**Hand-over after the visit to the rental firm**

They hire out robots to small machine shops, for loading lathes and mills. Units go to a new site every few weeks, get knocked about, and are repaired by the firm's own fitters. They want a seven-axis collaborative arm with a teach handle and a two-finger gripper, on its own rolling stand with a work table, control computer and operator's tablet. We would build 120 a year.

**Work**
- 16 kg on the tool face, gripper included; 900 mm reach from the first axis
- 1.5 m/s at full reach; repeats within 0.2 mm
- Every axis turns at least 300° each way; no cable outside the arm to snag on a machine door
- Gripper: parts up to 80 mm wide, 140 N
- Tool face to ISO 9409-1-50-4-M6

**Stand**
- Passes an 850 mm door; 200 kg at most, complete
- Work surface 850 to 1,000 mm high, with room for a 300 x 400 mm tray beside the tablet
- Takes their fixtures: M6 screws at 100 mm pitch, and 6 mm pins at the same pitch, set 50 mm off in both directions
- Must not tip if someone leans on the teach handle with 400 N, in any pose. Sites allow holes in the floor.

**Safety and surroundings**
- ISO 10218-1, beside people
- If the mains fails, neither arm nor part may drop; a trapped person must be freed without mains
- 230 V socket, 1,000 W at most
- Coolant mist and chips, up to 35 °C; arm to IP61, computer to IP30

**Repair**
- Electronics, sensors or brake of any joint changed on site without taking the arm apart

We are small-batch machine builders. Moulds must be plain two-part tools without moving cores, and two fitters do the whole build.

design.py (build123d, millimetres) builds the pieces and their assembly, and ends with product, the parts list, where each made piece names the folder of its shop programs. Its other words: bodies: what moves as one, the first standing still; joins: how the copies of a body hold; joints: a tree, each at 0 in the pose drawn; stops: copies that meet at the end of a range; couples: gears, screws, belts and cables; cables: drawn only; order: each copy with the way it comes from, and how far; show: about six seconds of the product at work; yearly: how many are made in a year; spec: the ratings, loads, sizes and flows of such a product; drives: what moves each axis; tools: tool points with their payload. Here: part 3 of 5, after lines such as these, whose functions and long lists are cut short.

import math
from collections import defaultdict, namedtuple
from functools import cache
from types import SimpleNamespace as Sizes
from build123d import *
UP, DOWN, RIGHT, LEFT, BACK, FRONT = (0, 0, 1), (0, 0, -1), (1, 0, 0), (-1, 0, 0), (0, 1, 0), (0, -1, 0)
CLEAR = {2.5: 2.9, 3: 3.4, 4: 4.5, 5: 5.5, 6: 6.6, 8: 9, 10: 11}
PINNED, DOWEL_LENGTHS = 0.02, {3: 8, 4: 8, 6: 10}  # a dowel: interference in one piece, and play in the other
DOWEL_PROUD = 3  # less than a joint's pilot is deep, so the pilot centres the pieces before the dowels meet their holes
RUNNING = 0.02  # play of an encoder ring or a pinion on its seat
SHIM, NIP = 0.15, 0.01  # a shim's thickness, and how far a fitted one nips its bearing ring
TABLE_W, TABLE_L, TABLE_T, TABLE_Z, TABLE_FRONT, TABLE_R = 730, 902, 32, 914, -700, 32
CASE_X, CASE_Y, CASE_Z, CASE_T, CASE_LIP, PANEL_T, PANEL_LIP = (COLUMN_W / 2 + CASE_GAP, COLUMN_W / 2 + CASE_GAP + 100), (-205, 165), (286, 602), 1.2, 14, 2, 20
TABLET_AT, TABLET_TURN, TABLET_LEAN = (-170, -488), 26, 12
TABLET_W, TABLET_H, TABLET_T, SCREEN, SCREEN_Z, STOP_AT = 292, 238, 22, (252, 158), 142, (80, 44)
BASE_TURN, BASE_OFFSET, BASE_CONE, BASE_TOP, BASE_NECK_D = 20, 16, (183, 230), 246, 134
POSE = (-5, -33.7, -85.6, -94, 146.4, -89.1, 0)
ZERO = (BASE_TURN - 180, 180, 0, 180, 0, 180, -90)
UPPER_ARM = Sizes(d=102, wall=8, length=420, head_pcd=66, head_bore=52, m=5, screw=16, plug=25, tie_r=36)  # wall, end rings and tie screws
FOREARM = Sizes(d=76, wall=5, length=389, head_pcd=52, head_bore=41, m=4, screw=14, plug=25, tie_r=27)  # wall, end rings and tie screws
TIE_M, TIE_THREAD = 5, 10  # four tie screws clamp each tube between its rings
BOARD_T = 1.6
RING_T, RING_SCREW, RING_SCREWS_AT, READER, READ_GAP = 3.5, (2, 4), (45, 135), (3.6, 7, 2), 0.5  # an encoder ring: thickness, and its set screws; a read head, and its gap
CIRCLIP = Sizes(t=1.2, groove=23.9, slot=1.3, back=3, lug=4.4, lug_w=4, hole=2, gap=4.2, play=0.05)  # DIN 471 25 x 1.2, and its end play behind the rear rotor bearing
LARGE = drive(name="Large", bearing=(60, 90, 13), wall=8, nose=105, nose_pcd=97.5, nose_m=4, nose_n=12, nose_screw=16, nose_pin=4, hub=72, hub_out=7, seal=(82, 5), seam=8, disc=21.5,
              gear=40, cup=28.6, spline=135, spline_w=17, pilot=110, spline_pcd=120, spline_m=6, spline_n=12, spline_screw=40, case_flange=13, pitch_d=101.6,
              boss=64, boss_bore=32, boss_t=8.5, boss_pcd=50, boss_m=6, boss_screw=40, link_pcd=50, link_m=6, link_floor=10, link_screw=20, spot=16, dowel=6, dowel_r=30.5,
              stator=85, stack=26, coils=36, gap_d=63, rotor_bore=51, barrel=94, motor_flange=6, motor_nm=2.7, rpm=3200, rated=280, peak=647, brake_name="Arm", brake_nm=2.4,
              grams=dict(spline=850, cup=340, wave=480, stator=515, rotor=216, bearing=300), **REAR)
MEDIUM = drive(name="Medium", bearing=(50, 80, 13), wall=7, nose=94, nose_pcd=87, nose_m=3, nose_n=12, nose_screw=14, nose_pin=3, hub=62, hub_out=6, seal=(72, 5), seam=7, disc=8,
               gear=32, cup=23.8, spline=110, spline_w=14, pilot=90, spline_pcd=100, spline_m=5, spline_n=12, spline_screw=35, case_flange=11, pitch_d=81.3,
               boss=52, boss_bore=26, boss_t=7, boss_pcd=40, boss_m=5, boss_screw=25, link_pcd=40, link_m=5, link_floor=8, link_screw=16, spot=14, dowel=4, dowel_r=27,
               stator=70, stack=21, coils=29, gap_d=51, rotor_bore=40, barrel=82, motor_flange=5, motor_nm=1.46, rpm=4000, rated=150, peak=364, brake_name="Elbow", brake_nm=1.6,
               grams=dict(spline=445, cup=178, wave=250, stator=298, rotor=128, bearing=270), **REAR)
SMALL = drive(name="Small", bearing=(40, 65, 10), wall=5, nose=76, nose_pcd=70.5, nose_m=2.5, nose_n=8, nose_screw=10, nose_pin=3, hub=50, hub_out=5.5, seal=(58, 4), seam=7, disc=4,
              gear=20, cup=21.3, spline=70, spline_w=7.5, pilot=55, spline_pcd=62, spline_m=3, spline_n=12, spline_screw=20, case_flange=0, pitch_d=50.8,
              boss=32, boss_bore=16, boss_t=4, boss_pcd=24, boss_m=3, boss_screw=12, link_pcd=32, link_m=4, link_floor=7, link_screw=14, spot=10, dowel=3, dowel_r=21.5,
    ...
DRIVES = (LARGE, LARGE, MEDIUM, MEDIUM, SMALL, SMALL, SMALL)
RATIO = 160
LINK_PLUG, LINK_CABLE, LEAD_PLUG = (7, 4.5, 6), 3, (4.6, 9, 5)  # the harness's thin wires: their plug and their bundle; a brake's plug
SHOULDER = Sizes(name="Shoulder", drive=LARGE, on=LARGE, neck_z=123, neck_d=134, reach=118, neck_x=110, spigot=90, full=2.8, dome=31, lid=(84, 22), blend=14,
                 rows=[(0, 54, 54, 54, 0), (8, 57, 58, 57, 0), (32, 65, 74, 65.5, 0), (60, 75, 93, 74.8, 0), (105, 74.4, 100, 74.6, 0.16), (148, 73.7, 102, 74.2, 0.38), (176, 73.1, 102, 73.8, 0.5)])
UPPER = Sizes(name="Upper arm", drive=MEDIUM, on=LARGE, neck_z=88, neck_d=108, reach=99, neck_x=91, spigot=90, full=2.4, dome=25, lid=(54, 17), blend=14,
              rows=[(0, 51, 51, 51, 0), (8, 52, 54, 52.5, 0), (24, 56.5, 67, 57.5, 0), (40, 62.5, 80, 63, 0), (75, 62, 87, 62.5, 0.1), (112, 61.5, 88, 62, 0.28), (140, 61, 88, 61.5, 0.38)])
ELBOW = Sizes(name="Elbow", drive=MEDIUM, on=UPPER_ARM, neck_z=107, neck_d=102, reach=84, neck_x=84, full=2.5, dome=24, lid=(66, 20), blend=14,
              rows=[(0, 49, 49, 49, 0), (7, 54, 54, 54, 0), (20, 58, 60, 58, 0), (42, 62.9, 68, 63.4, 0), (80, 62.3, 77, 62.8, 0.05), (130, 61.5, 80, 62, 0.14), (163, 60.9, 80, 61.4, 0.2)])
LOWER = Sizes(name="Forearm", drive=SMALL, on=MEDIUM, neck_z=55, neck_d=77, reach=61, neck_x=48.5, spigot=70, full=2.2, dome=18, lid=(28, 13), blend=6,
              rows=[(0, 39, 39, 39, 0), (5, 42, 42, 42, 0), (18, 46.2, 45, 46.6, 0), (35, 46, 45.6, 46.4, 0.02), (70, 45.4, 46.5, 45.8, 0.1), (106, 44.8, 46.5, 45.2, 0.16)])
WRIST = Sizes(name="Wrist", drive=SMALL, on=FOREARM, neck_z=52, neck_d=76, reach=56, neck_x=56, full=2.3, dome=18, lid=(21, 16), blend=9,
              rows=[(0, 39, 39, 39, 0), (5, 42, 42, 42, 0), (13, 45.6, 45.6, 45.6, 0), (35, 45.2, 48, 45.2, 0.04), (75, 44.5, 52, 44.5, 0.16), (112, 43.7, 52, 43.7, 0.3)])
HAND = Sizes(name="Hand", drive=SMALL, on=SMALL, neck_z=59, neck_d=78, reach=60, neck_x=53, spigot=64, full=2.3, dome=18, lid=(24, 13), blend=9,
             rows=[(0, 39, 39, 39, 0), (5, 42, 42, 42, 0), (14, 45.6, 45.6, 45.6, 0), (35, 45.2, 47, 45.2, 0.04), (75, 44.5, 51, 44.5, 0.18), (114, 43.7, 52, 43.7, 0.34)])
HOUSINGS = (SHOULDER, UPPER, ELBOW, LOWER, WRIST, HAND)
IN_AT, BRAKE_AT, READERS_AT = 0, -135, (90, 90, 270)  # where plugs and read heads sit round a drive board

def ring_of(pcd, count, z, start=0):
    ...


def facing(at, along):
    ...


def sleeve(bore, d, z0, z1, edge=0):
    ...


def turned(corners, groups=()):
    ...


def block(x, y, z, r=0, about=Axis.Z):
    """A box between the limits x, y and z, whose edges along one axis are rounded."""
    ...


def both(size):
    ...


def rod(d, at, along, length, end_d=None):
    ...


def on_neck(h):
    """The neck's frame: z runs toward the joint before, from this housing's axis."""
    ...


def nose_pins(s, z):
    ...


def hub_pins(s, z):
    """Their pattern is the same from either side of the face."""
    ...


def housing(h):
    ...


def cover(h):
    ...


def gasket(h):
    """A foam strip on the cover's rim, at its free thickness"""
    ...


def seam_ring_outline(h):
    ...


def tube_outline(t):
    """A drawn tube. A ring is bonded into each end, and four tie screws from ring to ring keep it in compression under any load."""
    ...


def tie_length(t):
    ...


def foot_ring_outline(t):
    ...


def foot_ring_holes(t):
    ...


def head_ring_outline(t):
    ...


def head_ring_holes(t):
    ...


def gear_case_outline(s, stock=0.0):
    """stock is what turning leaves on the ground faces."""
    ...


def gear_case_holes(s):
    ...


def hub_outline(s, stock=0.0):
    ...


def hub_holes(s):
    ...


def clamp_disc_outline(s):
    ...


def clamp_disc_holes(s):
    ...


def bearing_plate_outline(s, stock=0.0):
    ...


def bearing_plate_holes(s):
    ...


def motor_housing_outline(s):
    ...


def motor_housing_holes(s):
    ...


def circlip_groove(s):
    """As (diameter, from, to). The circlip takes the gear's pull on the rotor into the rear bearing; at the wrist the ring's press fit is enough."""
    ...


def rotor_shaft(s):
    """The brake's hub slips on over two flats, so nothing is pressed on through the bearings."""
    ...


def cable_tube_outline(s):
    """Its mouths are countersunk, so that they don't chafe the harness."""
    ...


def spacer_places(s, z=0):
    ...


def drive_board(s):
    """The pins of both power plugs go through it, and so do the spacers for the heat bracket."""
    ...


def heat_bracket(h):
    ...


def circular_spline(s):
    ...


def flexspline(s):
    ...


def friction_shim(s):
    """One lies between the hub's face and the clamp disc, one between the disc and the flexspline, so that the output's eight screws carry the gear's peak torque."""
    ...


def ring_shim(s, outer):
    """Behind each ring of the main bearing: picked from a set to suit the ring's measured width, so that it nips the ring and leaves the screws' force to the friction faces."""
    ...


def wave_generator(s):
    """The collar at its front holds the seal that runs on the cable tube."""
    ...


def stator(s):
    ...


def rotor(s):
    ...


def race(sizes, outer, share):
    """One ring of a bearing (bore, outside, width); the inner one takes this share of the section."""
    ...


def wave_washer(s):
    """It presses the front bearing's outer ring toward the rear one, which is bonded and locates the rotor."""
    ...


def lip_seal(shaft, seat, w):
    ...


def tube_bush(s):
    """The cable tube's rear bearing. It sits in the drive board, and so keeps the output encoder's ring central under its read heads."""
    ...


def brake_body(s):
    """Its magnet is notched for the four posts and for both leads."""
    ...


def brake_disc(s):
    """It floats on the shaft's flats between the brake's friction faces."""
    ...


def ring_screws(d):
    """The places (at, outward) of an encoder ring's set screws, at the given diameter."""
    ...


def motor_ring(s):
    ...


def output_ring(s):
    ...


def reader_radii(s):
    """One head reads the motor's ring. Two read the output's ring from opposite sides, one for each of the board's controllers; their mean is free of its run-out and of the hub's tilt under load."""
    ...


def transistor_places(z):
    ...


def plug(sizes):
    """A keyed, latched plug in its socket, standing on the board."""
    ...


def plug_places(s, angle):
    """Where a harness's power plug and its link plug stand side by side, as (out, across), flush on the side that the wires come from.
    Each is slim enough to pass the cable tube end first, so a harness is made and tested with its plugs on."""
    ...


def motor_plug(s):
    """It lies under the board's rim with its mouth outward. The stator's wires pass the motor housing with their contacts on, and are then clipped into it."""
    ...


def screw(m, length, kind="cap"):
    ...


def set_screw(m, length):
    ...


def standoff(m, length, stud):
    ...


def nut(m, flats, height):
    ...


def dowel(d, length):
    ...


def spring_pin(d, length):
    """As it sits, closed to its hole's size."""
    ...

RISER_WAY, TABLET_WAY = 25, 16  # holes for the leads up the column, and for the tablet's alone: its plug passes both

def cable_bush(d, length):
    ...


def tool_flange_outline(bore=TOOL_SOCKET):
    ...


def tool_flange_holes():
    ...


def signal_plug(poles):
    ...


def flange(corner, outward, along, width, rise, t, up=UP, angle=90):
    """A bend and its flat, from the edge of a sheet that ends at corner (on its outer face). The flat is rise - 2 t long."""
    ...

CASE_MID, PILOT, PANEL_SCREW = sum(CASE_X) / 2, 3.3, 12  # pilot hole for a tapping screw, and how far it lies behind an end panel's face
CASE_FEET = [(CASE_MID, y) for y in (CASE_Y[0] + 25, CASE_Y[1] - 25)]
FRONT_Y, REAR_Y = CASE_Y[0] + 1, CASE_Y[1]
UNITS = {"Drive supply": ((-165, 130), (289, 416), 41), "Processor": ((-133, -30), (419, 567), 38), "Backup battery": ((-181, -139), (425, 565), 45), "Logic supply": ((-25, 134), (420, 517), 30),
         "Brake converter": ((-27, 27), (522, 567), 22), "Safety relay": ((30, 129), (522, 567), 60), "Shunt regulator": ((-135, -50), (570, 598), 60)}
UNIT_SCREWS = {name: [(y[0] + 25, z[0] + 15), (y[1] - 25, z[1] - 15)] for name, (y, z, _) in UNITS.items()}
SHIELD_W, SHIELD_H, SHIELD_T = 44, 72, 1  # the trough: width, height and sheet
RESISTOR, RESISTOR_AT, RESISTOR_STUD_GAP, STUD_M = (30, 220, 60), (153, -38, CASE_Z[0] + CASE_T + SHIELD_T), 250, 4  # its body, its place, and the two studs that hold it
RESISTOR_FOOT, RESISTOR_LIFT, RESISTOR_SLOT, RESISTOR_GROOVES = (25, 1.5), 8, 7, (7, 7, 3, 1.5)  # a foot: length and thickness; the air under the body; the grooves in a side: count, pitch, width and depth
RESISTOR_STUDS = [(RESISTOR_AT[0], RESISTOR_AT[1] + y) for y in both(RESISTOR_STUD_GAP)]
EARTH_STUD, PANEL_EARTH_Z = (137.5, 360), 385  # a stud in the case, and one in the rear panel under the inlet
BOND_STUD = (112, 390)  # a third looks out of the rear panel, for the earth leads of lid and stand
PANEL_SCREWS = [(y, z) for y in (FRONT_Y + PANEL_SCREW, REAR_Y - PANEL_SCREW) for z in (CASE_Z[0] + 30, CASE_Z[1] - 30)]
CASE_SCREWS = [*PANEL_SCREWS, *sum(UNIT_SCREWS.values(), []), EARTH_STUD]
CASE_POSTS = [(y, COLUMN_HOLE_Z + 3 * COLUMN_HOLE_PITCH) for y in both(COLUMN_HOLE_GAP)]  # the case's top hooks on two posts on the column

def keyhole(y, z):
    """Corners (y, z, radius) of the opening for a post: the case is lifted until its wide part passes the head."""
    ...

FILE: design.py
def make_computer_case():
    """The resistor's studs are clinched into its floor before it is coated; their heads lie flush on the tray."""
    t, (x0, x1), (y0, y1), (z0, z1) = CASE_T, CASE_X, CASE_Y, CASE_Z
    with BuildPart() as case:
        with BuildSketch(Plane.XZ.offset(-y1)):
            with Locations((CASE_MID, (z0 + z1) / 2)):
                RectangleRounded(x1 - x0, z1 - z0, 2 * t)
                RectangleRounded(x1 - x0 - 2 * t, z1 - z0 - 2 * t, t, mode=Mode.SUBTRACT)
            with Locations((x1, (z0 + z1) / 2)):
                Rectangle(4 * t, z1 - z0 - 2 * CASE_LIP, mode=Mode.SUBTRACT)
        extrude(amount=y1 - y0)
        add([rod(4.5, (x0, y, z), RIGHT, t) for y, z in CASE_SCREWS] + [rod(PILOT, (x, y, z0), UP, t) for x, y in CASE_FEET], mode=Mode.SUBTRACT)
        add([rod(STUD_M, (x, y, z0), UP, t) for x, y in RESISTOR_STUDS], mode=Mode.SUBTRACT)
        for corners in (keyhole(*at) for at in CASE_POSTS):
            with BuildSketch(Plane.YZ.offset(x0)) as opening:
                Polygon(*[corner[:2] for corner in corners], align=None)
                for y, z, r in filter(lambda corner: corner[2], corners):
                    fillet(opening.vertices().sort_by_distance((y, z, 0))[0], r)
            extrude(amount=t, mode=Mode.SUBTRACT)
    return case.part


LID_Y, LID_Z = (CASE_Y[0], REAR_Y - CASE_T), (CASE_Z[0] + 2.5 * CASE_T, CASE_Z[1] - 2.5 * CASE_T)
LID_EAR, LID_EAR_Z, LID_SCREW = 17, (330, 490), 11  # the ear that is screwed to the rear panel


def lid_screws():
    return [(PANEL_X[1] + CASE_T - LID_SCREW, z) for z in (LID_EAR_Z[0] + 20, LID_EAR_Z[1] - 20)]

def lid_stud():
    return lid_screws()[0][0], sum(LID_EAR_Z) / 2


def make_computer_lid():
    """It slides in from the back when all else is in and wired. Its earth stud is clinched into the ear before it is coated."""
    t, outside = CASE_T, PANEL_X[1] + CASE_T
    with BuildPart() as lid:
        add(block((PANEL_X[1], outside), LID_Y, LID_Z))
        add(flange((outside, LID_Y[1], LID_EAR_Z[0]), BACK, UP, LID_EAR_Z[1] - LID_EAR_Z[0], LID_EAR, t, LEFT))
        add([rod(4.5, (x, REAR_Y, z), BACK, t) for x, z in lid_screws()], mode=Mode.SUBTRACT)
        add(rod(4, (lid_stud()[0], REAR_Y, lid_stud()[1]), BACK, t), mode=Mode.SUBTRACT)
    return lid.part


def grille_outline():
    """Corners (x, z) of the grille, which steps in round the power button."""
    x0, x1, z0, z1 = CASE_X[0] + 12, CASE_X[1] - 7, CASE_Z[0] + 30, CASE_Z[1] - 7
    return [(x0, z0), (x1 - 16, z0), (x1 - 16, z0 + 103), (x1, z0 + 124), (x1, z1), (x0, z1)]


def grille_holes():
    (x0, z0), (step, _), _, (x1, knee), (_, z1), _ = grille_outline()
    places = [(x0 + 6 + 7.6 * (i + j % 2 / 2), z0 + 6 + 6.6 * j) for j in range(41) for i in range(10)]
    return [(x, z) for x, z in places if x < (x1 if z > knee + 3 else step) - 5]


GRILLE_HOLE, MESH_T, POWER_AT = 4.5, 1, (CASE_X[1] - 15, CASE_Z[0] + 98)


def make_grille():
    with BuildPart() as grille:
        with BuildSketch():
            add(Face(Wire.make_polygon(grille_outline()), [Wire.make_circle(GRILLE_HOLE / 2, Plane((x, y, 0))) for x, y in grille_holes()]), clean=False)
        extrude(amount=1, clean=False)
    return grille.part


def make_grille_mesh():
    """Woven wire behind the grille, drawn as a plain sheet."""
    with BuildPart() as mesh:
        with BuildSketch():
            Polygon(*grille_outline(), align=None)
        extrude(amount=MESH_T)
    return mesh.part


PANEL_PLAY = 0.4
PANEL_X, PANEL_Z = (CASE_X[0] + CASE_T, CASE_X[1] - 2 * CASE_T - PANEL_PLAY), (CASE_Z[0] + CASE_T + PANEL_PLAY, CASE_Z[1] - CASE_T - PANEL_PLAY)
PANEL_STEP = 1.5  # the lips are shorter than the face, to clear the case's corners


def end_panel(y, out):
    """An end of the computer, with a lip to each side: one is screwed to the case, the other carries the lid."""
    t, (x0, x1), (z0, z1) = PANEL_T, PANEL_X, PANEL_Z
    with BuildPart(mode=Mode.PRIVATE) as panel:
        add(block((x0 + 2 * t, x1 - 2 * t), (y, y - out * t), (z0, z1)))
        for x, outward in ((x0 + 2 * t, LEFT), (x1 - 2 * t, RIGHT)):
            add(flange((x, y, z0 + PANEL_STEP), outward, UP, z1 - z0 - 2 * PANEL_STEP, PANEL_LIP, t, (0, -out, 0)))
        add([rod(PILOT, (x0, sy, z), RIGHT, t) for sy, z in PANEL_SCREWS], mode=Mode.SUBTRACT)
    return panel.part


def window_outline():
    """The opening behind the grille"""
    inward = ((4, 4), (-4, 4), (-4, 2), (-8, 0), (-8, -4), (4, -4))
    return [(x + dx, z + dz) for (x, z), (dx, dz) in zip(grille_outline(), inward)]


def make_front_panel():
    with BuildPart() as front:
        add(end_panel(FRONT_Y, -1))
        with BuildSketch(Plane.XZ.offset(-FRONT_Y)):
            Polygon(*window_outline(), align=None)
            with Locations(POWER_AT):
                Circle(POWER_HOLE / 2)
        extrude(amount=-PANEL_T, mode=Mode.SUBTRACT)
    return front.part


FAN_X, FAN_Z, FAN, INLET_Z, POWER_HOLE = CASE_MID + 8, 520, (60, 25), 440, 8.2
FAN_SCREWS, FAN_HOLE, FAN_SLOT, FAN_SLOTS_Z = [(FAN_X + side * 25, FAN_Z + side * 25) for side in (1, -1)], 6, (42, 2.2), [FAN_Z + 4.2 * (k - 4.5) for k in range(10)]


SOCKETS = {"Arm socket": (FAN_X, 354), "Tablet socket": (112, 583), "Signal socket": (FAN_X + 2, 583), "Network socket": (FAN_X, 322)}
SOCKET_M, SOCKET_BEHIND, SOCKET_PLUG, RELEASE_AT, RELEASE_M, PANEL_HOLE_PLAY = 20, 16, 45, (106, 470), 16, 0.3


def make_rear_panel():
    with BuildPart() as rear:
        add(end_panel(REAR_Y, 1))
        with BuildSketch(Plane.XZ.offset(-REAR_Y)):
            with Locations(*[(FAN_X, z) for z in FAN_SLOTS_Z]):
                SlotOverall(*FAN_SLOT)
            with Locations((FAN_X, INLET_Z)):
                Rectangle(IEC_CUT_W, IEC_CUT_H)
            with Locations(*FAN_SCREWS):
                Circle(FAN_HOLE / 2)
            with Locations((FAN_X, PANEL_EARTH_Z), BOND_STUD):
                Circle(CLEAR[4] / 2)
            with Locations(*SOCKETS.values()):
                Circle((SOCKET_M + PANEL_HOLE_PLAY) / 2)
            with Locations(RELEASE_AT):
                Circle((RELEASE_M + PANEL_HOLE_PLAY) / 2)
            with Locations(*lid_screws()):
                Circle(PILOT / 2)
        extrude(amount=PANEL_T, mode=Mode.SUBTRACT)
    return rear.part


def panel_socket(plugged):
    """A round bulkhead socket, empty or with its cable's plug on."""
    r = SOCKET_M / 2
    front = [(r + 1.5, 6, 0.6), (r + 1.5, 18, 0.6), (r - 1, 18), (r - 1, SOCKET_PLUG - 12), (5, SOCKET_PLUG), (0, SOCKET_PLUG)] if plugged else [(r, 13, 0.6), (r - 2, 13), (r - 2, 5), (0, 5)]
    return turned([(0, -SOCKET_BEHIND), (r, -SOCKET_BEHIND, 0.6), (r, 0), (r + 2.5, 0), (r + 2.5, 3, 0.4), (r, 3), *([(r, 6)] if plugged else []), *front])


def make_socket_nut():
    return nut(SOCKET_M, 24, 3)


def make_release_button():
    return turned([(0, -14), (RELEASE_M / 2, -14, 0.5), (RELEASE_M / 2, 0), (9.5, 0), (9.5, 4, 0.5), (6.5, 4), (6.5, 2), (0, 2)])


def unit(name):
    y, z, depth = UNITS[name]
    with BuildPart() as box:
        add(block((CASE_X[0] + CASE_T, CASE_X[0] + CASE_T + depth), y, z, 2, Axis.X))
        add([rod(4, (CASE_X[0], sy, sz), RIGHT, 8) for sy, sz in UNIT_SCREWS[name]], mode=Mode.SUBTRACT)
    return box.part


def make_braking_resistor():
    """A ribbed aluminium body on edge, between two end plates whose feet hold it off the floor."""
    (width, length, height), (foot, t), (count, pitch, *groove) = RESISTOR, RESISTOR_FOOT, RESISTOR_GROOVES
    with BuildPart() as resistor:
        with BuildSketch(Plane.XZ):
            with Locations((0, RESISTOR_LIFT + height / 2)):
                Rectangle(width, height)
                with GridLocations(width, pitch, 2, count):
                    Rectangle(2 * groove[1], groove[0], mode=Mode.SUBTRACT)
        extrude(amount=length / 2, both=True)
        for side in (1, -1):
            add(block(both(width), (side * length / 2, side * (length / 2 + t)), (0, RESISTOR_LIFT + height)))
            add(block(both(width), (side * length / 2, side * (length / 2 + foot)), (0, t)))
        with BuildSketch():
            with GridLocations(0, RESISTOR_STUD_GAP, 1, 2):
                SlotOverall(RESISTOR_SLOT, CLEAR[STUD_M], rotation=90)
        extrude(amount=t, mode=Mode.SUBTRACT)
    return resistor.part


def make_resistor_shield():
    """A trough under the resistor's feet, whose sides keep its heat off the lid and the drive supply."""
    t, edge, length = SHIELD_T, SHIELD_W / 2 - 2 * SHIELD_T, RESISTOR[1]
    with BuildPart() as shield:
        add(block(both(2 * edge), both(length + 2 * RESISTOR_FOOT[0]), (0, t)))
        for side, outward in ((1, RIGHT), (-1, LEFT)):
            add(flange((side * edge, -length / 2, 0), outward, BACK, length, SHIELD_H, t))
        add([rod(CLEAR[STUD_M], (0, y, 0), UP, t) for y in both(RESISTOR_STUD_GAP)], mode=Mode.SUBTRACT)
    return shield.part


def make_fan():
    with BuildPart() as fan:
        with BuildSketch(Plane.XZ.offset(PANEL_T - REAR_Y)):
            with Locations((FAN_X, FAN_Z)):
                RectangleRounded(FAN[0], FAN[0], 4)
                Circle(FAN[0] / 2 - 2, mode=Mode.SUBTRACT)
                Circle(12)
                with PolarLocations(19, 7):
                    Rectangle(19.6, 7, rotation=12)
            with Locations((FAN_X, FAN_Z)), GridLocations(50, 50, 2, 2):
                Circle(4.3 / 2, mode=Mode.SUBTRACT)
        extrude(amount=FAN[1])
    return fan.part


# IEC 60320 C14 inlet with fuse drawer and two-pole switch, to its data sheet
IEC_W = 31  # overall width
IEC_H = 51.5  # overall height
IEC_CORE = 31  # width of the flange without its screw lugs
IEC_T = 3  # flange thickness
IEC_CUT_W = 27.5  # cut-out width
IEC_CUT_H = 47.5  # cut-out height
IEC_CUT_R = 2  # largest corner radius of the cut-out
IEC_SCREWS = []  # screws from the middle, along x; none if it snaps in
IEC_SCREW = 3.4  # screw hole, countersunk for M3
IEC_CLIPS = [-1, 1]  # sides with a snap, -1 and 1; none if it is screwed
IEC_PANEL = 2  # panel thickness (snap-in: exact, screwed: the most)
IEC_INLET_Y = -13.5  # middle of the inlet from the middle of the cut-out
IEC_FUSE_Y = [0.3]  # middle of the fuse drawer; none without a fuse
IEC_SWITCH_Y = 14  # middle of the switch
IEC_TILT = 9  # the rocker's tilt to either side
IEC_BEHIND = 24  # depth of the body behind the panel's outside
IEC_TAB = 4.8  # tab width, 0.8 thick
IEC_TAB_L = 8  # tab length


def make_iec_inlet():
    floor = IEC_T - 16.5  # the pins stand on it
    with BuildPart() as inlet:
        with BuildSketch():
            RectangleRounded(IEC_CORE, IEC_H, 2)
            for x in IEC_SCREWS:
                with Locations((x, 0)):
                    Circle(IEC_W / 2 - abs(x))
            make_hull()
        extrude(amount=IEC_T)
        with BuildSketch():
            RectangleRounded(IEC_CUT_W - 0.4, IEC_CUT_H - 0.4, IEC_CUT_R + 0.3)
        extrude(amount=-IEC_BEHIND)
        with BuildSketch(Plane.XY.offset(IEC_T)):
            with Locations((0, IEC_INLET_Y)):
                Polygon((-12.3, -8.3), (12.3, -8.3), (12.3, 3.3), (7.3, 8.3), (-7.3, 8.3), (-12.3, 3.3), align=None)
        extrude(amount=-16.5, mode=Mode.SUBTRACT)
        with Locations((-7, IEC_INLET_Y - 2, floor - 0.5), (7, IEC_INLET_Y - 2, floor - 0.5), (0, IEC_INLET_Y + 2, floor - 0.5)):
            Box(2, 4, 15.5, align=(Align.CENTER, Align.CENTER, Align.MIN))
        with Locations((-7, IEC_INLET_Y - 2, -IEC_BEHIND), (7, IEC_INLET_Y - 2, -IEC_BEHIND), (0, IEC_INLET_Y + 2, -IEC_BEHIND), *[(x, IEC_SWITCH_Y + y, -IEC_BEHIND) for x in (-4, 4) for y in (-3.5, 3.5)]):
            Box(0.8, IEC_TAB, 2 * IEC_TAB_L)
        with Locations((0, IEC_SWITCH_Y, IEC_T)):
            Box(19.2, 13, 18, mode=Mode.SUBTRACT)  # the rocker's well
        for x in IEC_SCREWS:
            with Locations((x, 0, IEC_T)):
                CounterSinkHole(IEC_SCREW / 2, 3.2)
        for side in IEC_CLIPS:  # snaps that spring out behind the panel
            with BuildSketch(Plane.XZ):
                Polygon((side * (IEC_CUT_W / 2 - 0.5), -IEC_PANEL - 0.1), (side * (IEC_CUT_W / 2 + 1), -IEC_PANEL - 0.1), (side * (IEC_CUT_W / 2 - 0.5), -IEC_PANEL - 7), align=None)
            extrude(amount=4, both=True)
        for y in IEC_FUSE_Y:
            with BuildSketch(Plane.XY.offset(IEC_T)):
                with Locations((0, y)):
                    Rectangle(24, 8)
                    Rectangle(23, 7, mode=Mode.SUBTRACT)
                with Locations((0, y - 3)):
                    Rectangle(7, 2)  # notch to pull the drawer out
            extrude(amount=-1.5, mode=Mode.SUBTRACT)
    return inlet.part


def make_iec_rocker():
    with BuildPart() as rocker:
        with BuildSketch(Plane.XZ):
            Polygon((-8.8, 3.2), (0, 1.8), (8.8, 3.2), (8.2, -3), (-8.2, -3), align=None)
        extrude(amount=6.3, both=True)
    return rocker.part.moved(Location((0, IEC_SWITCH_Y, IEC_T - 1), (0, -IEC_TILT, 0)))


def make_power_button():
    with BuildPart() as button:
        with BuildSketch():
            SlotOverall(28, 12, rotation=90)
        extrude(amount=2)
        add(rod(8, (0, 0, 0), DOWN, 9))
    return button.part


# Tablet: on its leaning face x runs across, y up and z toward the user; the face's lower edge is on the table
ON_FACE = Location(Plane((0, 0, 0), x_dir=RIGHT, z_dir=(0, -math.cos(math.radians(TABLET_LEAN)), math.sin(math.radians(TABLET_LEAN)))))
PAD, PAD_LIP, BACK_T, TABLET_SEAM = (SCREEN[0] + 12, SCREEN[1] + 12, 9), 3, 3, -6
PAD_POSTS, CUSHION = [(x, SCREEN_Z + y) for x in both(200) for y in both(120)], 1.4  # posts that press the tablet to its frame, and the foam on them, squeezed from 2
TABLET_LOW, TABLET_CABLE, STRAP = -TABLET_SEAM * math.tan(math.radians(TABLET_LEAN)), (35, 42), (16, 2, 130, 80)  # the straps that prop it: width, thickness, height, reach
STRAP_SCREW, CHEEK = 67, (58, 58, 11)  # how far along its foot a strap is screwed to the table; the wedge on it: height, reach, and height of its nose
INLET_M, INLET_BEHIND, TABLET_PLUG = 16, 11, (14.5, 45)  # the M12 connector in its back: the body's thread and depth, and the plug on it
SCREW_X, SCREWS_Y = TABLET_W / 2 - 9, (36, 126, 215)
STRAP_Y = (2 * STRAP[1] + (TABLET_T + BACK_T + 2 * STRAP[1]) * math.sin(math.radians(TABLET_LEAN))) / math.cos(math.radians(TABLET_LEAN))


def tablet_body(z, wall=0.0):
    """From the seam to z, with draft: the outside of either shell, or the room in it."""
    with BuildPart(mode=Mode.PRIVATE) as body:
        with BuildSketch(Plane.XY.offset(TABLET_SEAM)):
            with Locations((0, (TABLET_H + TABLET_LOW) / 2)):
                RectangleRounded(TABLET_W - 2 * wall, TABLET_H - TABLET_LOW - 2 * wall, 9 - wall)
        extrude(amount=z - TABLET_SEAM, taper=1.5)
        if z < TABLET_SEAM:
            split(bisect_by=Plane(ON_FACE.inverse() * Pos(0, 0, wall + 0.001)))
    return body.part


def make_tablet_frame():
    with BuildPart() as frame:
        add(tablet_body(0))
        fillet(frame.faces().sort_by(Axis.Z)[-1].edges(), 3.5)
        add(tablet_body(-PAD_LIP, 3), mode=Mode.SUBTRACT)
        with BuildSketch(Plane.XY.offset(-PAD_LIP)):  # a rib that locates the tablet
            with Locations((0, SCREEN_Z)):
                RectangleRounded(PAD[0] + 4.6, PAD[1] + 4.6, 7)
                RectangleRounded(PAD[0] + 0.6, PAD[1] + 0.6, 5, mode=Mode.SUBTRACT)
        extrude(amount=-2.5)
        posts = [(x, y, -TABLET_T) for x in both(2 * SCREW_X) for y in SCREWS_Y]
        add([rod(6.4, at, UP, TABLET_T - PAD_LIP, 7) for at in posts])
        add([rod(2.5, at, UP, 14, 2.2) for at in posts], mode=Mode.SUBTRACT)
        add(block(both(SCREEN[0]), (SCREEN_Z - SCREEN[1] / 2, SCREEN_Z + SCREEN[1] / 2), (-PAD_LIP, 1), 2), mode=Mode.SUBTRACT)
        add(block(both(SCREEN[0]), (20, SCREEN_Z - SCREEN[1] / 2 - 2), (-0.6, 1), 2), mode=Mode.SUBTRACT)
        add(rod(16.2, (*STOP_AT, 1), DOWN, 1 + PAD_LIP), mode=Mode.SUBTRACT)
    return frame.part


def make_tablet_back():
    z, posts, height = -TABLET_T - BACK_T, [(x, y, -TABLET_T) for x, y in PAD_POSTS], TABLET_T - PAD_LIP - PAD[2] - CUSHION
    with BuildPart() as back:
        add(tablet_body(z))
        add(tablet_body(-TABLET_T, 3), mode=Mode.SUBTRACT)
        add([rod(12, at, UP, height, 11.4) for at in posts])
        add([rod(7.6, at, UP, height, 8.2) for at in posts], mode=Mode.SUBTRACT)
        add([rod(INLET_M + PANEL_HOLE_PLAY, (*TABLET_CABLE, z), UP, BACK_T), *(rod(3.4, (x, y, z), UP, BACK_T) for x in both(2 * SCREW_X) for y in SCREWS_Y)], mode=Mode.SUBTRACT)
    return back.part


ON_DESK = Pos(*TABLET_AT, TABLE_Z) * Rot(0, 0, TABLET_TURN)
STRAPS = [ON_DESK * ON_FACE * Location(Plane((x, STRAP_Y, -TABLET_T - BACK_T), x_dir=FRONT, z_dir=DOWN)) for x in both(2 * SCREW_X)]
ON_STRAP_FOOT = Pos(0, 0, 2 * STRAP[1]) * Rot(0, -90 - TABLET_LEAN, 0) * Pos(0, 0, -2 * STRAP[1])  # on its underside, where the bend ends


def strap_screws():
    """They hold the tablet against a blow on its stop button."""
    return [tuple((strap * ON_STRAP_FOOT * Pos(STRAP_SCREW, 0, 0)).position) for strap in STRAPS]


def make_tablet_strap():
    width, t, height, reach = STRAP
    with BuildPart() as strap:
        add(block((-height, 0), both(width), (0, t)))
        add(flange((0, -width / 2, 0), RIGHT, BACK, width, reach, t, angle=90 + TABLET_LEAN))
        add([rod(3.4, (STRAP_Y - y, 0, 0), UP, t) for y in SCREWS_Y[:2]], mode=Mode.SUBTRACT)
        add(ON_STRAP_FOOT * rod(CLEAR[6], (STRAP_SCREW, 0, 0), UP, t), mode=Mode.SUBTRACT)
    return strap.part


def make_tablet_cheek():
    """The wedge at each side of the tablet; it lies in its strap's angle."""
    (width, t, _, _), (height, reach, nose) = STRAP, CHEEK
    on_foot = lambda along, up: tuple((ON_STRAP_FOOT * Pos(along, 0, t + up)).position)[::2]
    with BuildPart() as cheek:
        with BuildSketch(Plane.XZ) as side:
            Polygon((-height, t), (-1, t), on_foot(1, 0), on_foot(reach, 0), on_foot(reach, nose), (-height, t + 1.5), align=None)
            fillet(side.vertices().sort_by_distance((*on_foot(reach, nose), 0))[0], nose / 2 + 2)
        extrude(amount=width / 2, both=True)
        add(rod(7, (STRAP_Y - SCREWS_Y[0], 0, 0), UP, reach), mode=Mode.SUBTRACT)  # way to the lowest screw
    return cheek.part


def make_tablet():
    with BuildPart() as pad:
        add(block(both(PAD[0]), (SCREEN_Z - PAD[1] / 2, SCREEN_Z + PAD[1] / 2), (-PAD_LIP - PAD[2], -PAD_LIP), 5))
    return pad.part


def make_tablet_cushion():
    return turned(sleeve(0, 12, 0, CUSHION))


def make_tablet_inlet():
    return turned([(0, -INLET_BEHIND), (INLET_M / 2, -INLET_BEHIND, 0.5), (INLET_M / 2, 0), (10, 0), (10, 2.5, 0.4), (6, 2.5), (6, 11, 0.5), (0, 11)])


def make_tablet_plug():
    r, end = TABLET_PLUG[0] / 2, TABLET_PLUG[1]
    return turned([(0, 11.5), (6, 11.5), (6, 3), (r, 3, 0.4), (r, 14, 0.4), (r - 0.7, 14), (r - 0.7, end - 12), (3.5, end), (0, end)])


def make_stop_button():
    return turned([(0, -19.5), (8, -19.5, 0.5), (8, 0), (10, 0), (10, 6), (15, 9), (15, 18, 2), (0, 20)])


def make_stop_button_nut():
    return nut(16, 19, 3)


def make_lock_washer():
    return turned(sleeve(4.1, 7.6, 0, 0.9))


def make_lock_washer_m6():
    return turned(sleeve(6.1, 11.8, 0, 1.6))


def make_earth_stud():
    return turned([(0, 0), (2, 0), (2, 12, 0.45), (0, 12)])


def make_earth_nut():
    return nut(4, 7, 3.2)


def tapping_screw(d, length):
    return turned([(0, -length), (d / 2, 1.2 - length), (d / 2, 0), (0.96 * d, 0), (0.96 * d, 0.75 * d, 0.3 * d), (0, 0.75 * d)])


# Pieces that are sizes of one design


def make_screw_m10x35():
    return screw(10, 35)


def make_sunk_screw_m8x20():
    return screw(8, 20, "sunk")


def make_cable_bush_24x6():
    return cable_bush(24, 6)


def make_cable_bush_25x6():
    return cable_bush(RISER_WAY, 6)


def make_cable_bush_16x8():
    return cable_bush(TABLET_WAY, 8)


def make_button_screw_m6x8():
    return screw(6, 8, "button")


def make_mains_inlet():
    return make_iec_inlet()


def make_mains_switch():
    return make_iec_rocker()


def make_drive_supply():
    return unit("Drive supply")


def make_button_screw_m4x6():
    return screw(4, 6, "button")


def make_processor():
    return unit("Processor")


def make_backup_battery():
    return unit("Backup battery")


def make_logic_supply():
    return unit("Logic supply")


def make_safety_relay():
    return unit("Safety relay")


def make_button_screw_m4x12():
    return screw(4, 12, "button")


def make_tapping_screw_5_5x13():
    return tapping_screw(5.5, 13)


def make_tapping_screw_4_2x9_5():
    return tapping_screw(4.2, 9.5)


def make_screw_m8x20():
    return screw(8, 20)


def make_screw_m8x35():
    return screw(8, 35)


def make_large_lip_seal():
    return lip_seal(LARGE.hub, *LARGE.seal)


def make_large_output_hub():
    return turned(hub_outline(LARGE), hub_holes(LARGE))


def make_large_gear_case():
    return turned(gear_case_outline(LARGE), gear_case_holes(LARGE))


def make_large_rotor_shaft():
    return rotor_shaft(LARGE)


def make_large_main_bearing_inner_ring():
    return race(LARGE.bearing, False, 0.48)


def make_large_main_bearing_outer_ring():
    return race(LARGE.bearing, True, 0.48)


def make_bearing_6805_inner_ring():
    return race(MEDIUM.ball, False, 0.32)


def make_bearing_6805_outer_ring():
    return race(MEDIUM.ball, True, 0.32)


def make_large_flexspline():
    return flexspline(LARGE)


def make_large_wave_generator():
    return wave_generator(LARGE)


def make_large_stator():
    return stator(LARGE)


def make_large_rotor():
    return rotor(LARGE)


def make_large_motor_housing():
    return turned(motor_housing_outline(LARGE), motor_housing_holes(LARGE))


def make_arm_brake_disc():
    return brake_disc(LARGE)


def make_arm_brake():
    return brake_body(LARGE)


def make_large_cable_tube():
    return turned(cable_tube_outline(LARGE))


def make_large_bearing_plate():
    return turned(bearing_plate_outline(LARGE), bearing_plate_holes(LARGE))


def make_arm_motor_encoder_ring():
    return motor_ring(MEDIUM)


def make_arm_output_encoder_ring():
    return output_ring(MEDIUM)


def make_arm_drive_board():
    return drive_board(MEDIUM)


def make_arm_harness_plug():
    return plug(MEDIUM.plug)


def make_dowel_4x8():
    return dowel(4, 8)


def make_large_friction_shim():
    return friction_shim(LARGE)


def make_large_clamp_disc():
    return turned(clamp_disc_outline(LARGE), clamp_disc_holes(LARGE))


def make_screw_m6x40():
    return screw(6, 40)


def make_large_circular_spline():
    return circular_spline(LARGE)


def make_standoff_m3x24():
    return standoff(3, 24, 8)


def make_button_screw_m3x6():
    return screw(3, 6, "button")


def make_sunk_screw_m10x60():
    return screw(10, 60, "sunk")


def make_dowel_6x10():
    return dowel(6, 10)


def make_shoulder_housing():
    return housing(SHOULDER)


def make_base_seam_ring():
    return turned(seam_ring_outline(SHOULDER))


def make_screw_m6x20():
    return screw(6, 20)


def make_cable_bush_22x12():
    return cable_bush(22, 12)


def make_shoulder_cover():
    return cover(SHOULDER)


def make_shoulder_gasket():
    return gasket(SHOULDER)


def make_standoff_m3x8():
    return standoff(3, 8, 6)


def make_screw_m3x8():
    return screw(3, 8)


def make_upper_arm_housing():
    return housing(UPPER)


def make_shoulder_seam_ring():
    return turned(seam_ring_outline(UPPER))


def make_upper_arm_cover():
    return cover(UPPER)


def make_upper_arm_gasket():
    return gasket(UPPER)


def make_medium_lip_seal():
    return lip_seal(MEDIUM.hub, *MEDIUM.seal)


def make_medium_output_hub():
    return turned(hub_outline(MEDIUM), hub_holes(MEDIUM))


def make_medium_gear_case():
    return turned(gear_case_outline(MEDIUM), gear_case_holes(MEDIUM))


def make_medium_rotor_shaft():
    return rotor_shaft(MEDIUM)


def make_medium_main_bearing_inner_ring():
    return race(MEDIUM.bearing, False, 0.48)


def make_medium_main_bearing_outer_ring():
    return race(MEDIUM.bearing, True, 0.48)


def make_medium_flexspline():
    return flexspline(MEDIUM)


def make_medium_wave_generator():
    return wave_generator(MEDIUM)


def make_medium_stator():
    return stator(MEDIUM)


def make_medium_rotor():
    return rotor(MEDIUM)


def make_medium_motor_housing():
    return turned(motor_housing_outline(MEDIUM), motor_housing_holes(MEDIUM))


def make_medium_cable_tube():
    return turned(cable_tube_outline(MEDIUM))


def make_medium_bearing_plate():
    return turned(bearing_plate_outline(MEDIUM), bearing_plate_holes(MEDIUM))


def make_dowel_3x8():
    return dowel(3, 8)


def make_medium_friction_shim():
    return friction_shim(MEDIUM)


def make_medium_clamp_disc():
    return turned(clamp_disc_outline(MEDIUM), clamp_disc_holes(MEDIUM))


def make_screw_m5x25():
    return screw(5, 25)


def make_medium_circular_spline():
    return circular_spline(MEDIUM)


def make_screw_m5x35():
    return screw(5, 35)


def make_screw_m3x14():
    return screw(3, 14)


def make_elbow_housing():
    return housing(ELBOW)


def make_upper_arm_tube():
    return turned(tube_outline(UPPER_ARM))


def make_upper_arm_foot_ring():
    return turned(foot_ring_outline(UPPER_ARM), foot_ring_holes(UPPER_ARM))


def make_upper_arm_head_ring():
    return turned(head_ring_outline(UPPER_ARM), head_ring_holes(UPPER_ARM))


def make_cable_bush_22x8():
    return cable_bush(22, 8)


def make_screw_m5x16():
    return screw(5, 16)


def make_elbow_cover():
    return cover(ELBOW)


def make_elbow_gasket():
    return gasket(ELBOW)


def make_forearm_housing():
    return housing(LOWER)


def make_elbow_seam_ring():
    return turned(seam_ring_outline(LOWER))


def make_cable_bush_16x10():
    return cable_bush(16, 10)


def make_forearm_cover():
    return cover(LOWER)


def make_forearm_gasket():
    return gasket(LOWER)


def make_small_lip_seal():
    return lip_seal(SMALL.hub, *SMALL.seal)


def make_small_output_hub():
    return turned(hub_outline(SMALL), hub_holes(SMALL))


def make_small_gear_case():
    return turned(gear_case_outline(SMALL), gear_case_holes(SMALL))


def make_small_rotor_shaft():
    return rotor_shaft(SMALL)


def make_small_main_bearing_inner_ring():
    return race(SMALL.bearing, False, 0.48)


def make_small_main_bearing_outer_ring():
    return race(SMALL.bearing, True, 0.48)


def make_bearing_6802_inner_ring():
    return race(SMALL.ball, False, 0.32)


def make_bearing_6802_outer_ring():
    return race(SMALL.ball, True, 0.32)


def make_small_flexspline():
    return flexspline(SMALL)


def make_small_wave_generator():
    return wave_generator(SMALL)


def make_small_stator():
    return stator(SMALL)


def make_small_rotor():
    return rotor(SMALL)


def make_small_motor_housing():
    return turned(motor_housing_outline(SMALL), motor_housing_holes(SMALL))


def make_wrist_brake_disc():
    return brake_disc(SMALL)


def make_wrist_brake():
    return brake_body(SMALL)


def make_small_cable_tube():
    return turned(cable_tube_outline(SMALL))


def make_small_bearing_plate():
    return turned(bearing_plate_outline(SMALL), bearing_plate_holes(SMALL))


def make_wrist_motor_encoder_ring():
    return motor_ring(SMALL)


def make_wrist_output_encoder_ring():
    return output_ring(SMALL)


def make_wrist_drive_board():
    return drive_board(SMALL)


def make_wrist_harness_plug():
    return plug(SMALL.plug)


def make_small_friction_shim():
    return friction_shim(SMALL)


def make_small_clamp_disc():
    return turned(clamp_disc_outline(SMALL), clamp_disc_holes(SMALL))


def make_screw_m3x12():
    return screw(3, 12)


def make_small_circular_spline():
    return circular_spline(SMALL)


def make_screw_m3x20():
    return screw(3, 20)


def make_standoff_m2_5x19():
    return standoff(2.5, 19, 6)


def make_screw_m2_5x6():
    return screw(2.5, 6)


def make_button_screw_m2_5x6():
    return screw(2.5, 6, "button")


def make_standoff_m2_5x7():
    return standoff(2.5, 7, 6)


def make_screw_m2_5x8():
    return screw(2.5, 8)


def make_wrist_housing():
    return housing(WRIST)


def make_forearm_tube():
    return turned(tube_outline(FOREARM))


def make_forearm_foot_ring():
    return turned(foot_ring_outline(FOREARM), foot_ring_holes(FOREARM))


def make_forearm_head_ring():
    return turned(head_ring_outline(FOREARM), head_ring_holes(FOREARM))


def make_cable_bush_16x7():
    return cable_bush(16, 7)


def make_screw_m4x14():
    return screw(4, 14)


def make_cable_bush_16x14():
    return cable_bush(16, 14)


def make_wrist_cover():
    return cover(WRIST)


def make_wrist_gasket():
    return gasket(WRIST)


def make_hand_housing():
    return housing(HAND)


def make_wrist_seam_ring():
    return turned(seam_ring_outline(HAND))


def make_cable_bush_16x9():
    return cable_bush(16, 9)


def make_hand_cover():
    return cover(HAND)


def make_hand_gasket():
    return gasket(HAND)


def make_cable_bush_8x8():
    return cable_bush(8, 8)


def make_tapping_screw_2_2x6_5():
    return tapping_screw(2.2, 6.5)

def make_tapping_screw_2_9x13():
    return tapping_screw(2.9, 13)


def make_screw_m4x10():
    return screw(4, 10)


def make_signal_plug_2():
    return signal_plug(2)


def make_signal_plug_4():
    return signal_plug(4)


def make_signal_plug_6():
    return signal_plug(6)


def make_tool_flange():
    return turned(tool_flange_outline(), tool_flange_holes())


def make_standoff_m2_5x6():
    return standoff(2.5, 6, 6)


def make_spring_pin_3x20():
    return spring_pin(3, 20)


def make_screw_m4x8():
    return screw(4, 8)


def make_spring_pin_2_5x12():
    return spring_pin(2.5, 12)


def make_screw_m2_5x20():
    return screw(2.5, 20)


def make_screw_m4x25():
    return screw(4, 25)


def make_screw_m6x16():
    return screw(6, 16)


def make_cable_bush_22x14():
    return cable_bush(22, 14)


def make_cable_bush_12x7():
    return cable_bush(12, 7)


def make_signal_plug_8():
    return signal_plug(8)


def make_screw_m5x220():
    return screw(TIE_M, tie_length(UPPER_ARM))


def make_screw_m5x250():
    return screw(TIE_M, tie_length(FOREARM))


def make_brake_converter():
    return unit("Brake converter")


def make_shunt_regulator():
    return unit("Shunt regulator")


def make_resistor_stud():
    return make_earth_stud()


def make_resistor_nut():
    return make_earth_nut()


def make_arm_socket():
    return panel_socket(True)


def make_tablet_socket():
    return panel_socket(True)


def make_signal_socket():
    return panel_socket(False)


def make_network_socket():
    return panel_socket(False)


def make_elbow_brake():
    return brake_body(MEDIUM)


def make_elbow_brake_disc():
    return brake_disc(MEDIUM)


def make_arm_motor_plug():
    return motor_plug(MEDIUM)


def make_arm_tube_seal():
    return lip_seal(MEDIUM.tube[0], *MEDIUM.tube_seal)


def make_arm_tube_bush():
    return tube_bush(MEDIUM)


def make_wrist_motor_plug():
    return motor_plug(SMALL)


def make_wrist_tube_seal():
    return lip_seal(SMALL.tube[0], *SMALL.tube_seal)


def make_wrist_tube_bush():
    return tube_bush(SMALL)


def make_large_inner_ring_shim():
    return ring_shim(LARGE, False)


def make_large_outer_ring_shim():
    return ring_shim(LARGE, True)


def make_medium_inner_ring_shim():
    return ring_shim(MEDIUM, False)


def make_medium_outer_ring_shim():
    return ring_shim(MEDIUM, True)


def make_small_inner_ring_shim():
    return ring_shim(SMALL, False)


def make_small_outer_ring_shim():
    return ring_shim(SMALL, True)


def make_arm_wave_washer():
    return wave_washer(MEDIUM)


def make_arm_circlip():
    """As it sits in its groove: the ring thins toward its lugs, which have holes for the pliers."""
    c, inner = CIRCLIP, CIRCLIP.groove / 2
    apart = c.gap + c.lug_w
    with BuildPart() as clip:
        with BuildSketch() as flat:
            with Locations((0, 0.2 * c.back)):
                Circle(inner + 0.8 * c.back)
            with Locations(*[(x, -0.6 * inner) for x in both(apart)]):
                Rectangle(c.lug_w, inner + c.lug, align=(Align.CENTER, Align.MAX))
            Circle(inner + c.lug, mode=Mode.INTERSECT)
            Circle(inner, mode=Mode.SUBTRACT)
            Rectangle(c.gap, inner + 2 * c.lug, align=(Align.CENTER, Align.MAX), mode=Mode.SUBTRACT)
            fillet(flat.vertices(), 0.15 * c.back)
            with Locations(*[(x, -math.sqrt((inner + c.lug - c.hole) ** 2 - x**2)) for x in both(apart)]):
                Circle(c.hole / 2, mode=Mode.SUBTRACT)
        extrude(amount=c.t)
    return clip.part


def make_wrist_wave_washer():
    return wave_washer(SMALL)


def make_set_screw_m2x4():
    return set_screw(*RING_SCREW)


def make_shoulder_heat_bracket():
    return heat_bracket(SHOULDER)


def make_upper_arm_heat_bracket():
    return heat_bracket(UPPER)


def make_elbow_heat_bracket():
    return heat_bracket(ELBOW)


# The chain of axes. A housing's frame has its origin on the front face and z inward; an output's frame turns in it.

ON_TABLE = Pos(0, 0, TABLE_Z) * Rot(0, 0, BASE_TURN)
FIXED, TURNING = [ON_TABLE * Pos(-BASE_OFFSET, 0, BASE_TOP) * Rot(180, 0, 0)], []
for k, h in enumerate((*HOUSINGS, None)):
    TURNING.append(FIXED[k] * Rot(0, 0, ZERO[k] - POSE[k]))
    if h:
        away = h.on.length - HOUSINGS[k - 1].neck_z if h.on in (UPPER_ARM, FOREARM) else h.reach
        FIXED.append(TURNING[k] * Pos(0, 0, -away) * on_neck(h).inverse())


# Where each copy goes, what it moves with, and the order in which the pieces go together

PLACES, BODIES, JOINS, JOINTS, COUPLES, MOTORS, CABLES = defaultdict(list), defaultdict(list), [], [], [], [], []
LINKS = ("stand", "shoulder", "upper arm housing", "upper arm", "forearm housing", "forearm", "hand housing", "handle")
AXES = ("base", "shoulder", "arm roll", "elbow", "forearm roll", "wrist bend", "tool roll")
HERE, EARTHED = Location(), "#9ab800 rubber"


def put(name, places, body):
    """Places copies of a piece, and gives their names."""
    names = []
    for place in places if isinstance(places, list) else [places]:
        PLACES[name].append(place)
        names.append(f"{name}-{len(PLACES[name])}")
    BODIES[body] += names
    return names


def point(frame, at):
    return [round(v, 3) for v in (frame * Pos(*at)).position]


def way(frame, along):
    return [round(v, 6) for v in (frame * Pos(*along)).position - frame.position]


def step(names, frame=HERE, along=None, travel=0):
    return {"put": names, "from": way(frame, along), "travel": travel} if along else {"put": names}


def group(name, steps, frame=HERE, along=None, travel=0):
    return [{"group": name, "steps": steps}, step(["@" + name], frame, along, travel)]


def screws(name, frame, places, along, body, travel=None):
    """Screws whose heads bear at these places and look along the given way."""
    return step(put(name, [frame * facing(at, along) for at in places], body), frame, along, travel or float(name.rpartition("x")[2]) + 1)


def screws_from_the_side(name, frame, places, along, body, sides, travel=None):
    """Screws that come in from the nearest of the given sides, because something stands in line with them."""
    nearest = lambda at: max(sides, key=lambda side: Vector(side).dot(Vector(at)))
    steps = [(screws(name, frame, [at for at in places if nearest(at) == side], along, body, travel), side) for side in sides]
    return [{"put": s["put"], "path": [[s["travel"] * v for v in s["from"]], [200 * v for v in way(frame, side)]]} for s, side in steps]


def join(first, second, how):
    JOINS.extend([a, second[0], how] for a in first)


def bush(d, length, frame, at, along, body, host):
    """A bush in a cable's hole; its collar lies at the given place and looks the given way."""
    name = put(f"Cable bush {d}x{length}", frame * facing(at, along), body)
    join(name, [host], "press")
    return step(name, frame, along, length + 1)


def dowels(d, frame, places, along, body, host, proud=DOWEL_PROUD):
    """Dowels that are pressed into their host's face."""
    length = DOWEL_LENGTHS[d]
    pins = put(f"Dowel {d}x{length}", [frame * facing(at, along) * Pos(0, 0, proud - length) for at in places], body)
    join(pins, host, "press")
    return step(pins, frame, along, length)


def cable(d, finish, *stations):
    CABLES.append({"d": d, "finish": finish, "through": [[body, point(frame, at), way(frame, along)] for body, frame, at, along in stations]})


def lead(d, finish, body, frame, *stations):
    cable(d, finish, *((body, frame, at, along) for at, along in stations))


def pair(d, finish, body, frame, apart, *stations):
    """A wire and its black return, side by side."""
    for side, colour in ((0.55, finish), (-0.55, "black rubber")):
        lead(d, colour, body, frame * Pos(Vector(apart) * side * d), *stations)


def service_loop(s, start, bend, beside, pole, sizes):
    """A wire bends out of the brake's notch, and round into the mouth of a plug at the board's rim; the loop lets the plug be drawn."""
    low, high, rim = start[2] + bend, s.z_board - sizes[2] / 2, s.board_d / 2
    out = max(start[0] + bend, rim)
    turn = [((out, beside, low), RIGHT), ((out + (high - low) / 2, (beside + pole) / 2, (low + high) / 2), UP), ((out, pole, high), LEFT)]
    return turn + [((rim, pole, high), LEFT)] * (out > rim)


def cartridge(k):
    """Joint k's drive, built aside."""
    s, case, out, held, moved, spins = DRIVES[k], FIXED[k], TURNING[k], LINKS[k], LINKS[k + 1], AXES[k] + " rotor"
    size, rear, m = s.name, s.rear, s.post_m
    hub, gear_case, shaft = put(f"{size} output hub", out, moved), put(f"{size} gear case", case, held), put(f"{size} rotor shaft", case, spins)
    main = put(f"{size} main bearing inner ring", out * Pos(0, 0, s.wall), moved) + put(f"{size} main bearing outer ring", case * Pos(0, 0, s.wall), held)
    balls = [put(f"Bearing {s.ball_name} inner ring", case * Pos(0, 0, z), spins) + put(f"Bearing {s.ball_name} outer ring", case * Pos(0, 0, z), held) for z in (s.z_front_ball, s.z_rear_ball)]
    clip = put("Arm circlip", case * Pos(0, 0, circlip_groove(s)[2] - CIRCLIP.t) * Rot(0, 0, 90), spins) if s.circlip else []
    cup, wave = put(f"{size} flexspline", out, moved), put(f"{size} wave generator", case, spins)
    coils, magnets, motor_case = put(f"{size} stator", case, held), put(f"{size} rotor", case, spins), put(f"{size} motor housing", case, held)
    brake = put(f"{s.brake_name} brake disc", case * Pos(0, 0, s.z_brake), spins) + put(f"{s.brake_name} brake", case * Pos(0, 0, s.z_brake), held)
    tube, plate = put(f"{size} cable tube", out, moved), put(f"{size} bearing plate", case, held)
    rings = put(f"{rear} motor encoder ring", case * Pos(0, 0, s.z_motor_ring), spins), put(f"{rear} output encoder ring", case * Pos(0, 0, s.z_output_ring), moved)
    grubs = [[screws("Set screw M{}x{}".format(*RING_SCREW), case * Pos(0, 0, z), [at], outward, body, s.ring_d[0] / 2 - seat / 2 + 1) for at, outward in ring_screws(seat + 2 * RING_SCREW[1])]
             for seat, z, body in ((s.ring_bore - RUNNING, s.z_motor_ring, spins), (s.tube[0], s.z_output_ring, moved))]
    top = s.z_board + BOARD_T
    pcb = put(f"{rear} drive board", case * Pos(0, 0, s.z_board), held)
    heads = [case * Rot(0, 0, a) * Pos(r, 0, z + RING_T + READ_GAP) for a, r, z in zip(READERS_AT, reader_radii(s), (s.z_motor_ring, s.z_output_ring, s.z_output_ring))]
    readers = put("Motor encoder reader", heads[0], held) + put("Encoder reader", heads[1:], held)
    bridge = [] if s is SMALL else put("Bridge transistor", [case * place for place in transistor_places(top)], held)
    spacers = put("Board spacer", [case * Pos(*at) for at in spacer_places(s, top)], held)
    places = [[case * Rot(0, 0, a) * Pos(*at, top) for at in plug_places(s, a)] for a in (IN_AT, s.out_at)]
    plugs, links = put(f"{rear} harness plug", [power for power, _ in places], held), put("Link plug", [link * Rot(0, 0, 180) for _, link in places], held)
    under = lambda angle, sizes: case * Rot(0, 0, angle) * Pos((s.board_d - sizes[0]) / 2, 0, s.z_board) * Rot(180, 0, 0)
    leads = put(f"{rear} motor plug", under(s.motor_at, s.motor_plug), held) + put("Lead plug", under(BRAKE_AT, LEAD_PLUG), held)
    seal, liner = put(f"{rear} tube seal", case * facing((0, 0, s.z_spline), DOWN), spins), put(f"{rear} tube bush", case * Pos(0, 0, s.z_board), held)
    for first, second, how in ((coils, motor_case, "glue"), (magnets, shaft, "glue"), (wave, shaft, "press"), (tube, hub, "glue"), (readers + plugs + links + leads + bridge, pcb, "solder"), (spacers, pcb, "press"),
                               ([balls[0][0], balls[1][0]], shaft, "press"), (clip, shaft, "snap"), (balls[1][1:], motor_case, "glue"), (seal, wave, "press"), (liner, pcb, "glue")):
        join(first, second, how)
    JOINTS.append({"name": AXES[k], "type": "hinge", "on": held, "moves": moved, "at": point(case, (0, 0, 0)), "axis": way(case, DOWN), "range": [-360 - POSE[k], 360 - POSE[k]]})
    JOINTS.append({"name": spins, "type": "hinge", "on": held, "moves": spins, "at": point(case, (0, 0, s.z_stack)), "axis": way(case, DOWN)})
    COUPLES.append({"follows": spins, "drive": AXES[k], "ratio": -RATIO, "between": wave + cup, "unit": True})
    MOTORS.append({"joint": AXES[k], "by": coils + magnets, "rated": s.rated, "peak": s.peak, "speed": s.rpm * 6 / RATIO, "brake": True})
    for pole, finish, (out_by, aside, _) in zip((-1, 0, 1), ("red rubber", "black rubber", "white rubber"), ring_of(0.62 * s.lead, 3, 0, -120)):
        hole = [((s.lead_r + out_by, aside, z), UP) for z in (s.z_rear_ball - 1, s.z_brake - 1)]
        lead(s.lead / 2, finish, held, case * Rot(0, 0, s.motor_at), *hole, *service_loop(s, hole[-1][0], 1.6 * s.lead, 0.53 * s.lead * pole, s.phase_pitch * pole, s.motor_plug))
    coil = (s.lead_r, 0, s.z_brake + s.brake_foot)
    pair(1.2, "blue rubber", held, case * Rot(0, 0, BRAKE_AT), BACK, (coil, UP), *service_loop(s, coil, 5, 0, 0, LEAD_PLUG))
    posts = ring_of(2 * s.post_r, 4, top)
    standoffs = f"Standoff M{m}x{s.standoff}"
    return [
        step(gear_case),
        dowels(s.nose_pin, case, nose_pins(s, s.wall), DOWN, held, gear_case),
        step(put(f"{size} outer ring shim", case * Pos(0, 0, s.z_disc), held), case, DOWN, 30),
        *group(f"{AXES[k]} output", [step(hub), dowels(s.dowel, out, hub_pins(s, -s.hub_out), DOWN, moved, hub), step(main, case, UP, 70)], case, DOWN, 70),
        step(put(f"{size} inner ring shim", out * Pos(0, 0, s.z_disc), moved), case, UP, 70),
        step(put(f"{size} friction shim", out * Pos(0, 0, s.z_disc), moved), case, UP, 70),
        step(put(f"{size} clamp disc", out, moved), case, UP, 70),
        step(put(f"{size} friction shim", out * Pos(0, 0, s.z_cup - SHIM), moved), case, UP, 70),
        step(cup, case, UP, 50),
        screws(f"Screw M{s.boss_m}x{s.boss_screw}", out, ring_of(s.boss_pcd, 8, s.z_cup + s.boss_t), UP, moved, 80),
        step(put(f"{size} circular spline", case, held), case, UP, 30),
        *group(f"{AXES[k]} motor", [
            step(motor_case),
            step(coils, case, DOWN, 50),
            *group(f"{AXES[k]} shaft", [step(shaft), step(magnets, case, DOWN, 70), step(balls[0], case, DOWN, 40), step(balls[1], case, UP, 40), *([step(clip, case, UP, 30)] if clip else [])], case, DOWN, 80),
            step(put(f"{rear} wave washer", case * Pos(0, 0, s.z_washer), held), case, DOWN, 40),
            step(plate, case, DOWN, 40),
            step(wave, case, DOWN, 25),
            step(seal, case, DOWN, 10)], case, UP, 35),
        screws(f"Screw M{s.spline_m}x{s.spline_screw}", case, ring_of(s.spline_pcd, s.spline_n, s.z_motor + s.motor_flange, 180 / s.spline_n), UP, held, 90),
        step(brake, case, UP, 30),
        screws(standoffs, case, ring_of(2 * s.post_r, 4, s.z_brake + s.brake_foot), UP, held),
        step(tube, case, UP, s.z_post + 10),
        step(rings[0], case, UP, 20),
        *grubs[0],
        step(rings[1], case, UP, 20),
        *grubs[1],
        *group(f"{AXES[k]} board", [step(pcb), step(readers + leads, case, DOWN, 10), step(liner, case, DOWN, 10), step(plugs + bridge + spacers, case, UP, 10), step(links, case, UP, 12)], case, UP, 30),
        screws(f"Button screw M{m}x6", case, posts[::2] if k else posts, UP, held),
        *([screws(f"Standoff M{m}x{s.post}", case, posts[1::2], UP, held)] if k else []),
    ]
